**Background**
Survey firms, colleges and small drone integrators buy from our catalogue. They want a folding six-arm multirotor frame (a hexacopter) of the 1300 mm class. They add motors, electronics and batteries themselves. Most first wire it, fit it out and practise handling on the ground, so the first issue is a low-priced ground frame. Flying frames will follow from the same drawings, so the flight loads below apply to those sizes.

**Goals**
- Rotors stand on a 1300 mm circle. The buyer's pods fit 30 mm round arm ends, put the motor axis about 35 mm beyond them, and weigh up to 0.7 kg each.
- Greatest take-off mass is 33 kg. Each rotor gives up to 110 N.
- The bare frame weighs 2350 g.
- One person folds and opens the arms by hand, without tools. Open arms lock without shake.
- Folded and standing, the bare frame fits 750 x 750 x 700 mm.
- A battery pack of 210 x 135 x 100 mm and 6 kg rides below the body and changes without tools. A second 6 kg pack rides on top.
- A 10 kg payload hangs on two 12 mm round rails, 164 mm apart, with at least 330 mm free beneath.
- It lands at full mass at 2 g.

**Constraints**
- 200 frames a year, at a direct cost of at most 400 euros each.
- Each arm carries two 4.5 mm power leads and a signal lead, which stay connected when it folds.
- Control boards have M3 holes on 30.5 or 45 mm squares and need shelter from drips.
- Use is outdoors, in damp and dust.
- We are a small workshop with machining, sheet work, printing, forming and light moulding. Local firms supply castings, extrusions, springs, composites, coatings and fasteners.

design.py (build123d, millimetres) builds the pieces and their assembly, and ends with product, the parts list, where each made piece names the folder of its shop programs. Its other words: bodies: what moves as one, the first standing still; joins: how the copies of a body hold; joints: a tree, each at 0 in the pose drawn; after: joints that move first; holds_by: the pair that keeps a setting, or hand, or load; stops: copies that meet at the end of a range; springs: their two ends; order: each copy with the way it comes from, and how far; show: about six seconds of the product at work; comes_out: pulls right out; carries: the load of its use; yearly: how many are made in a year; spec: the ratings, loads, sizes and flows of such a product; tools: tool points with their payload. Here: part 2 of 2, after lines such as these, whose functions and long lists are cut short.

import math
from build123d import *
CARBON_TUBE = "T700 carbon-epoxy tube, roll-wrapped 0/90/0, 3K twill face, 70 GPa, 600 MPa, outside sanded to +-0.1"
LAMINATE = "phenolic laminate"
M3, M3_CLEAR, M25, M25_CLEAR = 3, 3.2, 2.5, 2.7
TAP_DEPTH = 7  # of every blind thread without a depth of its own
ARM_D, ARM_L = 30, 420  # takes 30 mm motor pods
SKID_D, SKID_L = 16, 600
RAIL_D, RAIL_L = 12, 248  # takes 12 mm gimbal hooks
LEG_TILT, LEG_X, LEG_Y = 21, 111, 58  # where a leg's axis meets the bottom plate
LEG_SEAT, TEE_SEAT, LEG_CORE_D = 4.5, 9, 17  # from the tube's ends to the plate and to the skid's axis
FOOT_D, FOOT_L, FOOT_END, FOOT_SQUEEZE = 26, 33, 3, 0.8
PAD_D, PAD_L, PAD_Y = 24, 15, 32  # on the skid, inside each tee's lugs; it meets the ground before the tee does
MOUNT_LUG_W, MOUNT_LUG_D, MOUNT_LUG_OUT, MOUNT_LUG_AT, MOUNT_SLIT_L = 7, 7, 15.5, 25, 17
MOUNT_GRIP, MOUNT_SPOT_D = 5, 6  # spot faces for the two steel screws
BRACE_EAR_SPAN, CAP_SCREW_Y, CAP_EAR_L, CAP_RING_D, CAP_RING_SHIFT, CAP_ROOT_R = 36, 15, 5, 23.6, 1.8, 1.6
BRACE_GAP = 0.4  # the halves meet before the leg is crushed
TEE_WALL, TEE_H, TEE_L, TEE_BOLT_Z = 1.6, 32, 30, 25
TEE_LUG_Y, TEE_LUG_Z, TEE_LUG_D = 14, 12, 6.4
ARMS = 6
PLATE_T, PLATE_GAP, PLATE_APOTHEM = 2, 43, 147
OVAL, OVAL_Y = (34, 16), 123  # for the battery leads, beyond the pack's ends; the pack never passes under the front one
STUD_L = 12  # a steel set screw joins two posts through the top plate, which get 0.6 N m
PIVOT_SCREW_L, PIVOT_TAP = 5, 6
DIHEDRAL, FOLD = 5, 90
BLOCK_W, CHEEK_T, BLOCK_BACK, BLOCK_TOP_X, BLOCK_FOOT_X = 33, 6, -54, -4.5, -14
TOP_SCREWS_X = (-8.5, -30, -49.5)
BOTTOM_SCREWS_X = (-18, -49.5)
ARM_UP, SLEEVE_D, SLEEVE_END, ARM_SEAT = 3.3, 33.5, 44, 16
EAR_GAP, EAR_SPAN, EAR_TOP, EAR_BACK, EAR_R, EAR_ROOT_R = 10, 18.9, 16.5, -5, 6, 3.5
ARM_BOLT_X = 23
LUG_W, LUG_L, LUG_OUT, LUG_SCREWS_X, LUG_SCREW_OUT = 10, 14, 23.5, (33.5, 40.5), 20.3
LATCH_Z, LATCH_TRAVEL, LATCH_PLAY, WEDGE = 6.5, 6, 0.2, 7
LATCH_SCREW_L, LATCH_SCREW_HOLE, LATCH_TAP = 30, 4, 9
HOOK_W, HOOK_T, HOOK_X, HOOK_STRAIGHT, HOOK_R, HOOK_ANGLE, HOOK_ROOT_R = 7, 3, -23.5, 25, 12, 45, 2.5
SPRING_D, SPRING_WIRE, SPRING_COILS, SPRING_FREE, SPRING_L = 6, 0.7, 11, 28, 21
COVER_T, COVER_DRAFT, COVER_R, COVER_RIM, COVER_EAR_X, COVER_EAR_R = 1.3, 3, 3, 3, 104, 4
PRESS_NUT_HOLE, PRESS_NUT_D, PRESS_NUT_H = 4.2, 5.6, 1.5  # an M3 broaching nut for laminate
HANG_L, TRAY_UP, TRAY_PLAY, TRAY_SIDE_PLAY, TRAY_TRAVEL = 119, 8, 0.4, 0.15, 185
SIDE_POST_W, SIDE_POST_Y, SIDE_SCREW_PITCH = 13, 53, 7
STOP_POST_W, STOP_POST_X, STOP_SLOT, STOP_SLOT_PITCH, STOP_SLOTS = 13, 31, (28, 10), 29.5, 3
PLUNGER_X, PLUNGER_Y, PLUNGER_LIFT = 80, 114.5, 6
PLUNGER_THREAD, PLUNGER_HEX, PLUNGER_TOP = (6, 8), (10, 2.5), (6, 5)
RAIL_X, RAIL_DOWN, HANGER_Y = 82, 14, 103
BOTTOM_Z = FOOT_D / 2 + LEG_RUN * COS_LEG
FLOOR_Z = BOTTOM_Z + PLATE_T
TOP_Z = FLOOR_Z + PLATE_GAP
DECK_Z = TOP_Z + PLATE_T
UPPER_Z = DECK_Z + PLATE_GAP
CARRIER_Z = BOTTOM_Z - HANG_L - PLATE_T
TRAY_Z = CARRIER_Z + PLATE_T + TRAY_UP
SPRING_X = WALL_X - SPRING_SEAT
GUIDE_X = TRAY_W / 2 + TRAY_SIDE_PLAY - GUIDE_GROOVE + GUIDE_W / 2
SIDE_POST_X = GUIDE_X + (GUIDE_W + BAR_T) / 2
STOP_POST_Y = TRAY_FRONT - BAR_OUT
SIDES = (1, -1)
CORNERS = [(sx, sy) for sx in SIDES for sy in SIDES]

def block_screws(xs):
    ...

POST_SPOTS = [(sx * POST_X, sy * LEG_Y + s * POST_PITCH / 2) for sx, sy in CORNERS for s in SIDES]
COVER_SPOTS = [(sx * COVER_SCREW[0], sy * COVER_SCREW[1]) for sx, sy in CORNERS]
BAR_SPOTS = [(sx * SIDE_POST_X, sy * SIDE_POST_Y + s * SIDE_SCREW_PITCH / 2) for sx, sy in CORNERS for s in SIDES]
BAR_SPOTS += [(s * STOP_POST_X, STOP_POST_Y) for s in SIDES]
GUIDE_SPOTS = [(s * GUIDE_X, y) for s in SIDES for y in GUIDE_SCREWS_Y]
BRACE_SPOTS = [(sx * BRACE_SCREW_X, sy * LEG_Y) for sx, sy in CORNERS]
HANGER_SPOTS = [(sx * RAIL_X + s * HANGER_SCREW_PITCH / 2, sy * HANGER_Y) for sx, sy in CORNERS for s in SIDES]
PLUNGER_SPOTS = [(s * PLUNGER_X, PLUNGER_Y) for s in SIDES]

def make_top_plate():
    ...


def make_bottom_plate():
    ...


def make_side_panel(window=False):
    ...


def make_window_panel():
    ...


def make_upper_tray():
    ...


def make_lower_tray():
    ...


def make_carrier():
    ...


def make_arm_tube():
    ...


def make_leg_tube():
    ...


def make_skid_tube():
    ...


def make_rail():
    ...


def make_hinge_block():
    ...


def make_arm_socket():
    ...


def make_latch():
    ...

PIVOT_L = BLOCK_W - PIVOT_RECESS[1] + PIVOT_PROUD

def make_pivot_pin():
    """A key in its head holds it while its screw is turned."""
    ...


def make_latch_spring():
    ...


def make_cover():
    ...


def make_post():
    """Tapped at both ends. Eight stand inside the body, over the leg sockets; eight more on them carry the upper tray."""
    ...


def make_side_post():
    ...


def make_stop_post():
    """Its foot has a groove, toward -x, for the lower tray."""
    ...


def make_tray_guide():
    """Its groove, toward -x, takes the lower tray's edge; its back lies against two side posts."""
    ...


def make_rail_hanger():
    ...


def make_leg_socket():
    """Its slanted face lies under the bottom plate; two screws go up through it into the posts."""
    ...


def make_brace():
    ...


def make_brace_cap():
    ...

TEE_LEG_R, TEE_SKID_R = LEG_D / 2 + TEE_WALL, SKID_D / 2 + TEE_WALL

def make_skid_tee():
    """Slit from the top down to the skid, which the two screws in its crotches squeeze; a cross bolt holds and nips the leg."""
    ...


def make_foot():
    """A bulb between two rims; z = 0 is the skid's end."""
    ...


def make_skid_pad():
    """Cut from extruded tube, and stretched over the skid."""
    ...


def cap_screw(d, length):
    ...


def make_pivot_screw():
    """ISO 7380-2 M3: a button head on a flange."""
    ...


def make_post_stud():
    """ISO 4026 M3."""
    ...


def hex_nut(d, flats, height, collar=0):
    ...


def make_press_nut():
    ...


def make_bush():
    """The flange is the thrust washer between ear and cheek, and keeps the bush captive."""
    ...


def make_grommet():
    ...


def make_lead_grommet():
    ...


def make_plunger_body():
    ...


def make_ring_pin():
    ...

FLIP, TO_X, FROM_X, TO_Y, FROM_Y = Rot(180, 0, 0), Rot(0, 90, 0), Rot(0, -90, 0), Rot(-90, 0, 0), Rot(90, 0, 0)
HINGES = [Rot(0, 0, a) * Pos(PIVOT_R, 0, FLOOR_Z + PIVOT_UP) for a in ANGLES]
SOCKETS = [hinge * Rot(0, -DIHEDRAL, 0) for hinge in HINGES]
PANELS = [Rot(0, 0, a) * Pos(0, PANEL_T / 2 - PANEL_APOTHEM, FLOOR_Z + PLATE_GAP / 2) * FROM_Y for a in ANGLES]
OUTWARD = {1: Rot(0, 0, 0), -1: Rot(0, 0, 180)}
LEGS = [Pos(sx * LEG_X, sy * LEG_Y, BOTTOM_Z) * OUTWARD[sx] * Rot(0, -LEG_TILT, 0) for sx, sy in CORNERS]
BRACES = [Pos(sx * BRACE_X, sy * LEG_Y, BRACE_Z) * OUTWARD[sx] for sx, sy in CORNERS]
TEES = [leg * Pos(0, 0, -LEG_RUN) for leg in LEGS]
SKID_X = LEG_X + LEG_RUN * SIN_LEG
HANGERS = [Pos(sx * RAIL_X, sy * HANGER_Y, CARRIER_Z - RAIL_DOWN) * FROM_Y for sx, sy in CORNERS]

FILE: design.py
PLUNGERS = [Pos(x, y, TRAY_Z + PLATE_T) for x, y in PLUNGER_SPOTS]

if __name__ == "__main__":
    block, socket, latch, spring = make_hinge_block(), make_arm_socket(), make_latch(), make_latch_spring()
    pivot_pin, pivot_screw, bush, arm_tube = make_pivot_pin(), make_pivot_screw(), make_bush(), make_arm_tube()
    panel, post, side_post, stop_post = make_side_panel(), make_post(), make_side_post(), make_stop_post()
    hanger, grommet, rail = make_rail_hanger(), make_grommet(), make_rail()
    guide, stud, lead_grommet = make_tray_guide(), make_post_stud(), make_lead_grommet()
    leg_socket, leg_tube, brace, brace_cap = make_leg_socket(), make_leg_tube(), make_brace(), make_brace_cap()
    skid_tee, skid_tube, foot, skid_pad = make_skid_tee(), make_skid_tube(), make_foot(), make_skid_pad()
    plunger_body, ring_pin, press_nut = make_plunger_body(), make_ring_pin(), make_press_nut()
    m3x5, m3x8, m3x12, m3x30, m3x40 = (cap_screw(M3, length) for length in (5, 8, 12, 30, 40))
    latch_screw = cap_screw(M3, LATCH_SCREW_L)
    m25x6, m25x8, m25x10, m25x12 = (cap_screw(M25, length) for length in (6, 8, 10, 12))
    lock_nut, plunger_nut = hex_nut(M3, 5.5, 2.4, 1.6), hex_nut(PLUNGER_THREAD[0], 10, 3)
    assembly = Compound(children=[
        Pos(0, 0, BOTTOM_Z) * make_bottom_plate(),  # Bottom plate-1
        *[Pos(0, s * OVAL_Y, BOTTOM_Z + PLATE_T / 2) * lead_grommet for s in SIDES],  # Lead grommet
        Pos(0, 0, TOP_Z) * make_top_plate(),  # Top plate-1
        PANELS[0] * make_window_panel(),  # Window panel-1
        *[place * panel for place in PANELS[1:]],  # Side panel
        *[place * block for place in HINGES],  # Hinge block
        *[Pos(x, y, DECK_Z) * m3x8 for x, y in block_screws(TOP_SCREWS_X)],  # Top screw
        *[Pos(x, y, BOTTOM_Z) * FLIP * m3x8 for x, y in block_screws(BOTTOM_SCREWS_X)],  # Bottom screw
        *[place * latch for place in HINGES],  # Latch
        *[place * Pos(SPRING_X, 0, LATCH_Z) * TO_X * spring for place in HINGES],  # Latch spring
        *[place * Pos(BLOCK_BACK, 0, LATCH_Z) * FROM_X * latch_screw for place in HINGES],  # Latch screw
        *[place * Pos(0, BLOCK_W / 2, 0) * FROM_Y * pivot_pin for place in HINGES],  # Pivot pin
        *[place * Pos(0, BLOCK_W / 2 - PIVOT_L, 0) * FROM_Y * pivot_screw for place in HINGES],  # Pivot screw
        *[place * socket for place in SOCKETS],  # Arm socket
        *[place * OUTWARD[s] * Pos(0, EAR_SPAN / 2, 0) * TO_Y * bush for place in SOCKETS for s in SIDES],  # Pivot bush
        *[place * Pos(ARM_SEAT, 0, ARM_UP) * TO_X * arm_tube for place in SOCKETS],  # Arm tube
        *[place * Pos(ARM_BOLT_X, 0, ARM_UP + SLEEVE_D / 2) * m3x40 for place in SOCKETS],  # Arm bolt
        *[place * Pos(ARM_BOLT_X, 0, ARM_UP - SLEEVE_D / 2) * FLIP * lock_nut for place in SOCKETS],  # Arm nut
        *[place * Pos(x, LUG_W / 2, ARM_UP - LUG_SCREW_OUT) * TO_Y * m25x10 for place in SOCKETS for x in LUG_SCREWS_X],  # Arm clamp screw
        *[Pos(x, y, z) * post for z in (FLOOR_Z, DECK_Z) for x, y in POST_SPOTS],  # Post
        *[Pos(x, y, TOP_Z + (PLATE_T + STUD_L) / 2) * stud for x, y in POST_SPOTS],  # Post stud
        Pos(0, 0, DECK_Z) * make_cover(),  # Cover-1
        *[Pos(x, y, TOP_Z) * FLIP * press_nut for x, y in COVER_SPOTS],  # Cover nut
        *[Pos(x, y, DECK_Z + COVER_T) * m3x5 for x, y in COVER_SPOTS],  # Cover screw
        Pos(0, 0, UPPER_Z) * make_upper_tray(),  # Upper tray-1
        *[Pos(x, y, UPPER_Z + PLATE_T) * m3x8 for x, y in POST_SPOTS],  # Upper tray screw
        *[Pos(sx * SIDE_POST_X, sy * SIDE_POST_Y, CARRIER_Z + PLATE_T) * OUTWARD[sx] * side_post for sx, sy in CORNERS],  # Side post
        *[Pos(s * STOP_POST_X, STOP_POST_Y, CARRIER_Z + PLATE_T) * Rot(0, 0, -90) * stop_post for s in SIDES],  # Stop post
        *[Pos(x, y, FLOOR_Z) * m3x8 for x, y in BAR_SPOTS],  # Post screw
        Pos(0, 0, CARRIER_Z) * make_carrier(),  # Carrier-1
        *[Pos(x, y, CARRIER_Z) * FLIP * m3x8 for x, y in BAR_SPOTS],  # Carrier screw
        *[Pos(s * GUIDE_X, 0, CARRIER_Z + PLATE_T) * OUTWARD[s] * guide for s in SIDES],  # Tray guide
        *[Pos(x, y, CARRIER_Z) * FLIP * m25x6 for x, y in GUIDE_SPOTS],  # Guide screw
        Pos(0, 0, TRAY_Z) * make_lower_tray(),  # Lower tray-1
        *[place * plunger_body for place in PLUNGERS],  # Plunger body
        *[place * ring_pin for place in PLUNGERS],  # Ring pin
        *[place * Pos(0, 0, -PLATE_T) * FLIP * plunger_nut for place in PLUNGERS],  # Plunger nut
        *[place * hanger for place in HANGERS],  # Rail hanger
        *[Pos(x, y, CARRIER_Z + PLATE_T) * m25x8 for x, y in HANGER_SPOTS],  # Hanger screw
        *[place * grommet for place in HANGERS],  # Grommet
        *[Pos(s * RAIL_X, -RAIL_L / 2, CARRIER_Z - RAIL_DOWN) * TO_Y * rail for s in SIDES],  # Rail
        *[place * leg_socket for place in LEGS],  # Leg socket
        *[Pos(x, y, BOTTOM_Z - MOUNT_GRIP) * FLIP * m3x12 for x, y in POST_SPOTS],  # Leg socket screw
        *[place * Pos(MOUNT_LUG_OUT, -MOUNT_LUG_W / 2, -MOUNT_LUG_AT) * FROM_Y * m3x12 for place in LEGS],  # Leg clamp screw
        *[place * Pos(MOUNT_LUG_OUT, MOUNT_LUG_W / 2, -MOUNT_LUG_AT) * TO_Y * Rot(0, 0, 30) * lock_nut for place in LEGS],  # Leg clamp nut
        *[place * Pos(0, 0, TEE_SEAT) * leg_tube for place in TEES],  # Leg tube
        *[place * OUTWARD[-1] * brace for place in BRACES],  # Brace
        *[Pos(x, y, CARRIER_Z + PLATE_T) * m3x8 for x, y in BRACE_SPOTS],  # Brace screw
        *[place * brace_cap for place in BRACES],  # Brace cap
        *[place * Pos(BRACE_GAP / 2 + CAP_EAR_L, s * CAP_SCREW_Y, 0) * TO_X * m25x12 for place in BRACES for s in SIDES],  # Cap screw
        *[place * skid_tee for place in TEES],  # Skid tee
        *[place * Pos(LUG_W / 2, s * TEE_LUG_Y, TEE_LUG_Z) * TO_X * m25x10 for place in TEES for s in SIDES],  # Tee screw
        *[place * Pos(TEE_LEG_R, 0, TEE_BOLT_Z) * TO_X * m3x30 for place in TEES],  # Leg bolt
        *[place * OUTWARD[-1] * Pos(TEE_LEG_R, 0, TEE_BOLT_Z) * TO_X * lock_nut for place in TEES],  # Leg nut
        *[Pos(s * SKID_X, -SKID_L / 2, FOOT_D / 2) * TO_Y * skid_tube for s in SIDES],  # Skid tube
        *[Pos(sx * SKID_X, sy * SKID_L / 2, FOOT_D / 2) * OUTWARD[sy] * TO_Y * foot for sx, sy in CORNERS],  # Foot
        *[Pos(sx * SKID_X, sy * PAD_Y, FOOT_D / 2) * TO_Y * skid_pad for sx, sy in CORNERS],  # Skid pad
    ])


def some(name, first, last=None):
    return [f"{name}-{n}" for n in range(first, (last or first) + 1)]


def way(place, x, y, z):
    return [round(v, 6) for v in (place * Pos(x, y, z)).position - place.position]


def point(place, x=0, y=0, z=0):
    return [round(v, 4) for v in (place * Pos(x, y, z)).position]


def put(copies, towards, travel):
    return {"put": [copies] if isinstance(copies, str) else copies, "from": towards, "travel": travel}


UP, DOWN, FRONT, BACK = [0, 0, 1], [0, 0, -1], [0, -1, 0], [0, 1, 0]
NUMBERS = range(1, ARMS + 1)


def arm_steps(n):
    """One arm with its hinge, built on the bench."""
    hinge, arm = HINGES[n - 1], SOCKETS[n - 1]
    left, right = way(arm, 0, 1, 0), way(arm, 0, -1, 0)
    return {"group": f"hinge {n}", "steps": [
        {"put": [f"Hinge block-{n}"]},
        put(f"Latch spring-{n}", way(hinge, 1, 0, 0), 65),
        put(f"Latch-{n}", way(hinge, 1, 0, 0), 60),
        put(f"Latch screw-{n}", way(hinge, -1, 0, 0), 35),
        {"group": f"arm {n}", "steps": [
            {"put": [f"Arm socket-{n}"]},
            put(f"Pivot bush-{2 * n - 1}", left, 15), put(f"Pivot bush-{2 * n}", right, 15),
            put(f"Arm tube-{n}", way(arm, 1, 0, 0), 35),
            put(f"Arm bolt-{n}", way(arm, 0, 0, 1), 45), put(f"Arm nut-{n}", way(arm, 0, 0, -1), 12),
            put(some("Arm clamp screw", 2 * n - 1, 2 * n), left, 25)]},
        put(f"@arm {n}", way(arm, 1, 0, 0), 30),
        put(f"Pivot pin-{n}", left, 35), put(f"Pivot screw-{n}", right, 12)]}


def clamp_steps(n):
    leg, brace = LEGS[n - 1], BRACES[n - 1]
    return [put(f"Leg clamp screw-{n}", way(leg, 0, -1, 0), 15), put(f"Leg clamp nut-{n}", way(leg, 0, 1, 0), 10),
            put(f"Brace cap-{n}", way(leg, 1, 0, 0), 20), put(some("Cap screw", 2 * n - 1, 2 * n), way(brace, 1, 0, 0), 15)]


def gear_steps(side):
    """A skid and its two legs are built flat on the bench, which lines the tees up; the legs then go into their sockets together."""
    rear, front, leg = 2 * side - 1, 2 * side, LEGS[2 * side - 1]
    out, reach = way(leg, 1, 0, 0), SKID_L / 2 - LEG_Y + TEE_L
    return [{"group": f"gear {side}", "steps": [
        {"put": [f"Skid tube-{side}"]},
        put(f"Skid pad-{rear}", BACK, SKID_L / 2), put(f"Skid pad-{front}", FRONT, SKID_L / 2),
        put(f"Skid tee-{rear}", BACK, reach), put(f"Skid tee-{front}", FRONT, reach),
        put(some("Leg tube", rear, front), way(leg, 0, 0, 1), 30),
        put(some("Tee screw", 2 * rear - 1, 2 * front), out, 18),
        put(some("Leg bolt", rear, front), out, 35), put(some("Leg nut", rear, front), way(leg, -1, 0, 0), 12),
        put(f"Foot-{rear}", BACK, 35), put(f"Foot-{front}", FRONT, 35)]},
        put(f"@gear {side}", way(leg, 0, 0, -1), 140), *clamp_steps(rear), *clamp_steps(front)]


def thread(male, place, length):
    return {"male": male, "d": M3, "pitch": 0.5, "from": point(place), "to": point(place, 0, 0, -length)}


def made(material, finish, *names, **more):
    return {name: {"folder": name.lower().replace(" ", "_"), "material": material, "finish": finish, **more} for name in names}


def bought(size, *names, finish="stainless steel"):
    return {name: {"bought": size, "finish": finish} for name in names}


def every(joint, value):
    return {f"{joint} {n}": value for n in NUMBERS}


CARBON, BLACK, RED = "#23292c plastic", "#1a1f24 anodised aluminium", "#b3242c anodised aluminium"
ALUMINIUM, HARD_ALUMINIUM = "aluminium 6061-T6", "aluminium 7075-T6"
PLUNGER = f"ring-pull spring plunger M6, 4 mm pin, {PLUNGER_LIFT} mm stroke, 12 N"
TAKE_OFF_KG, FULL_THRUST = 33, 2
PACK_KG, PAYLOAD_KG = 6, 10  # estimates: a pack that fills the bay, and what hangs on the rails
PINS = {"ring pin 1": PLUNGER_LIFT, "ring pin 2": PLUNGER_LIFT}

product = {
    "name": "Folding carbon hexacopter frame, 1300 mm",
    "yearly": 200,
    "pieces": {
        **made(LAMINATE, CARBON, "Bottom plate", "Top plate", "Window panel", "Side panel", "Upper tray", "Lower tray", "Carrier",
               "Arm tube", "Leg tube", "Rail"),
        **made(CARBON_TUBE, CARBON, "Skid tube"),
        **made(ALUMINIUM, BLACK, "Arm socket", "Side post", "Stop post", "Tray guide", "Rail hanger", "Leg socket", "Brace", "Brace cap", "Skid tee"),
        **made(HARD_ALUMINIUM, BLACK, "Hinge block"),
        **made(HARD_ALUMINIUM, BLACK, "Post", threads=[thread(False, end, TAP_DEPTH) for end in (FLIP, Pos(0, 0, PLATE_GAP))]),
        **made(HARD_ALUMINIUM, RED, "Latch"),
        **made("stainless steel 304", "stainless steel", "Latch spring"),
        **made("stainless steel 420", "stainless steel", "Pivot pin"),
        **made("ABS", "#1c2329 plastic", "Cover"),
        **made("rubber EPDM", "black rubber", "Foot", "Skid pad"),
        **bought("ISO4762 M3x8", "Top screw", "Bottom screw", "Upper tray screw", "Post screw", "Carrier screw", "Brace screw"),
        **bought("ISO4762 M3x5", "Cover screw"),
        **bought("ISO4762 M3x12", "Leg clamp screw", "Leg socket screw"),
        **bought(f"ISO4762 M3x{LATCH_SCREW_L}", "Latch screw"),
        **bought(f"ISO4026 M3x{STUD_L}", "Post stud"),
        **bought("ISO4762 M3x30", "Leg bolt"),
        **bought("ISO4762 M3x40", "Arm bolt"),
        **bought("ISO4762 M2.5x6", "Guide screw"),
        **bought("ISO4762 M2.5x8", "Hanger screw"),
        **bought("ISO4762 M2.5x10", "Arm clamp screw", "Tee screw"),
        **bought("ISO4762 M2.5x12", "Cap screw"),
        **bought("ISO10511 M3", "Arm nut", "Leg clamp nut", "Leg nut"),
        **bought("ISO4035 M6", "Plunger nut", finish="stainless steel"),
        "Cover nut": {"bought": "knurled broaching nut M3 for laminate, 4.2 mm hole", "material": "stainless steel 303", "finish": "stainless steel",
                      "grams": 0.3, "threads": [thread(False, Pos(0, 0, PRESS_NUT_H), 2 * PRESS_NUT_H)]},
        "Pivot screw": {"bought": f"flanged button head screw M3 x {PIVOT_SCREW_L}, ISO 7380-2", "material": "stainless steel 304", "finish": "stainless steel",
                        "grams": 0.6, "threads": [thread(True, Pos(0, 0, 0), PIVOT_SCREW_L)]},
        "Pivot bush": {"bought": "flanged bronze bush 6 x 8 x 5, flange 10 x 1", "material": "phosphor bronze", "finish": "bronze", "grams": 1.2},
        "Lead grommet": {"bought": "oval rubber grommet for a 34 x 16 hole in 2 mm sheet", "material": "rubber EPDM", "finish": "black rubber", "grams": 1.2},
        "Grommet": {"bought": "rubber grommet for a 12 mm tube, 15 x 6 groove", "material": "rubber EPDM", "finish": "black rubber", "grams": 1},
        "Plunger body": {"bought": PLUNGER, "material": "stainless steel 303", "finish": "stainless steel", "grams": 3,
                         "threads": [{"male": True, "d": PLUNGER_THREAD[0], "pitch": 1, "from": [0, 0, 0], "to": [0, 0, -PLUNGER_THREAD[1]]}]},
        "Ring pin": {"bought": PLUNGER, "material": "stainless steel 303", "finish": "stainless steel", "grams": 3},
    },
    "bodies": {
        "frame": ["Bottom plate-1"],
        **{f"arm {n}": [f"Arm socket-{n}", f"Arm tube-{n}", f"Arm bolt-{n}", f"Arm nut-{n}", *some("Pivot bush", 2 * n - 1, 2 * n),
                        *some("Arm clamp screw", 2 * n - 1, 2 * n)] for n in NUMBERS},
        **{f"latch {n}": [f"Latch-{n}", f"Latch screw-{n}"] for n in NUMBERS},
        "tray": ["Lower tray-1", *some("Plunger body", 1, 2), *some("Plunger nut", 1, 2)],
        **{f"ring pin {n}": [f"Ring pin-{n}"] for n in (1, 2)},
    },
    "joins": [
        *[[f"Arm tube-{n}", f"Arm socket-{n}", "clamp"] for n in NUMBERS],
        *[[copy, f"Arm socket-{n}", "press"] for n in NUMBERS for copy in some("Pivot bush", 2 * n - 1, 2 * n)],
        *[[f"Pivot pin-{n}", f"Hinge block-{n}", "press"] for n in NUMBERS],
        *[[copy, "Top plate-1", "press"] for copy in some("Cover nut", 1, 4)],
        *[[f"Leg tube-{n}", f"{name}-{n}", "clamp"] for n in range(1, 5) for name in ("Leg socket", "Brace")],
        *[[f"Skid tube-{(n + 1) // 2}", f"Skid tee-{n}", "clamp"] for n in range(1, 5)],
        *[[f"{name}-{n}", f"Skid tube-{(n + 1) // 2}", "press"] for n in range(1, 5) for name in ("Foot", "Skid pad")],
        *[[f"Grommet-{n}", copy, "press"] for n in range(1, 5) for copy in (f"Rail-{(n + 1) // 2}", f"Rail hanger-{n}")],
    ],
    "joints": [
        *[{"name": f"latch {n}", "type": "slide", "on": "frame", "moves": f"latch {n}", "at": point(hinge, HOOK_X, 0, LATCH_Z),
           "axis": way(hinge, -1, 0, 0), "range": [0, LATCH_TRAVEL]} for n, hinge in zip(NUMBERS, HINGES)],
        *[{"name": f"fold {n}", "type": "hinge", "on": "frame", "moves": f"arm {n}", "at": point(hinge), "axis": way(hinge, 0, 1, 0),
           "range": [0, FOLD], "after": {f"latch {n}": LATCH_TRAVEL}, "holds_by": [f"Latch-{n}", f"Arm socket-{n}"]} for n, hinge in zip(NUMBERS, HINGES)],
        # The guides carry the tray, so both hands are free to hold the rings up; the arms must be up
        {"name": "tray", "type": "slide", "on": "frame", "moves": "tray", "at": [0, 0, TRAY_Z], "axis": BACK, "range": [0, TRAY_TRAVEL],
         "after": PINS, "comes_out": True, "holds_by": ["Ring pin-1", "Carrier-1"]},
        *[{"name": f"ring pin {n}", "type": "slide", "on": "tray", "moves": f"ring pin {n}", "at": point(place), "axis": UP,
           "range": [0, PLUNGER_LIFT]} for n, place in enumerate(PLUNGERS, 1)],
    ],
    "stops": [
        *[{"joint": f"fold {n}", "at": at, "between": [f"Arm socket-{n}", f"Hinge block-{n}"]} for n in NUMBERS for at in (0, FOLD)],
        *[{"joint": f"latch {n}", "at": 0, "between": [f"Latch screw-{n}", f"Hinge block-{n}"]} for n in NUMBERS],
        *[{"joint": f"latch {n}", "at": LATCH_TRAVEL, "between": [f"Latch-{n}", f"Hinge block-{n}"]} for n in NUMBERS],
        {"joint": "tray", "at": 0, "between": ["Lower tray-1", "Stop post-1"]},
    ],
    "springs": [{"copy": f"Latch spring-{n}", "from": ["frame", point(hinge, SPRING_X, 0, LATCH_Z)],
                 "to": [f"latch {n}", point(hinge, SPRING_X + SPRING_L, 0, LATCH_Z)]} for n, hinge in zip(NUMBERS, HINGES)],
    "order": [
        {"put": ["Bottom plate-1"]},
        put(some("Lead grommet", 1, 2), UP, 10),
        put(some("Leg socket", 1, 4), DOWN, 20), put(some("Post", 1, 8), UP, 15), put(some("Leg socket screw", 1, 8), DOWN, 15),
        put(some("Side post", 1, 4) + some("Stop post", 1, 2), DOWN, 20), put(some("Post screw", 1, 10), UP, 15),
        *[step for n in NUMBERS for step in (arm_steps(n), put(f"@hinge {n}", UP, 50), put(some("Bottom screw", 4 * n - 3, 4 * n), DOWN, 15))],
        put(["Window panel-1", *some("Side panel", 1, 5)], UP, 50),
        {"group": "deck", "steps": [{"put": ["Top plate-1"]}, put(some("Cover nut", 1, 4), DOWN, 10)]},
        put("@deck", UP, 25), put(some("Top screw", 1, 36), UP, 15),
        {"group": "carrier", "steps": [
            {"put": ["Carrier-1"]},
            put(some("Rail hanger", 1, 4), DOWN, 15), put(some("Hanger screw", 1, 8), UP, 15), put(some("Grommet", 1, 4), FRONT, 15),
            put(some("Tray guide", 1, 2), UP, 15), put(some("Guide screw", 1, 8), DOWN, 15),
            put(some("Brace", 1, 4), DOWN, 15), put(some("Brace screw", 1, 4), UP, 15)]},
        put("@carrier", DOWN, 30), put(some("Carrier screw", 1, 10), DOWN, 15), put(some("Rail", 1, 2), FRONT, RAIL_L),
        *gear_steps(1), *gear_steps(2),
        # The plungers are fitted to the tray on the bench, and it goes in with both rings pulled
        put("Lower tray-1", BACK, 240), put(some("Plunger nut", 1, 2), BACK, 20),
        *[put([f"Plunger body-{n}", f"Ring pin-{n}"], UP, 20) for n in (1, 2)],
        put("Cover-1", UP, 25), put(some("Cover screw", 1, 4), UP, 12),
        put(some("Post stud", 1, 8), UP, 15), put(some("Post", 9, 16), UP, 15), put("Upper tray-1", UP, 15), put(some("Upper tray screw", 1, 8), UP, 15),
    ],
    "show": [
        {"move": {**every("latch", LATCH_TRAVEL)}, "seconds": 0.4},
        {"move": every("fold", FOLD), "seconds": 1.5},
        {"move": every("fold", 0), "seconds": 1.5},
        {"move": every("latch", 0), "seconds": 0.3},
        {"move": PINS, "seconds": 0.3},
        {"move": {"tray": 110}, "seconds": 1},
        {"move": {"tray": 0}, "seconds": 1},
        {"move": dict.fromkeys(PINS, 0), "seconds": 0.3},
    ],
    "tools": [{"on": "Lower tray-1", "at": [0, 0, TRAY_Z + PLATE_T], "payload_kg": PACK_KG},
              {"on": "Rail-1", "at": [0, 0, CARRIER_Z - RAIL_DOWN], "payload_kg": PAYLOAD_KG}],
    "carries": [{"on": ["Lower tray-1"], "newtons": 10 * PACK_KG}, {"on": ["Upper tray-1"], "newtons": 10 * PACK_KG},
                {"on": some("Rail", 1, 2), "newtons": 10 * PAYLOAD_KG}],
    "spec": {"grams": 2350,
             "loads": [{"on": "Arm tube-1", "newtons": FULL_THRUST * 10 * TAKE_OFF_KG / ARMS, "way": UP,
                        "at": point(SOCKETS[0], ARM_SEAT + ARM_L, 0, ARM_UP)}]},
}
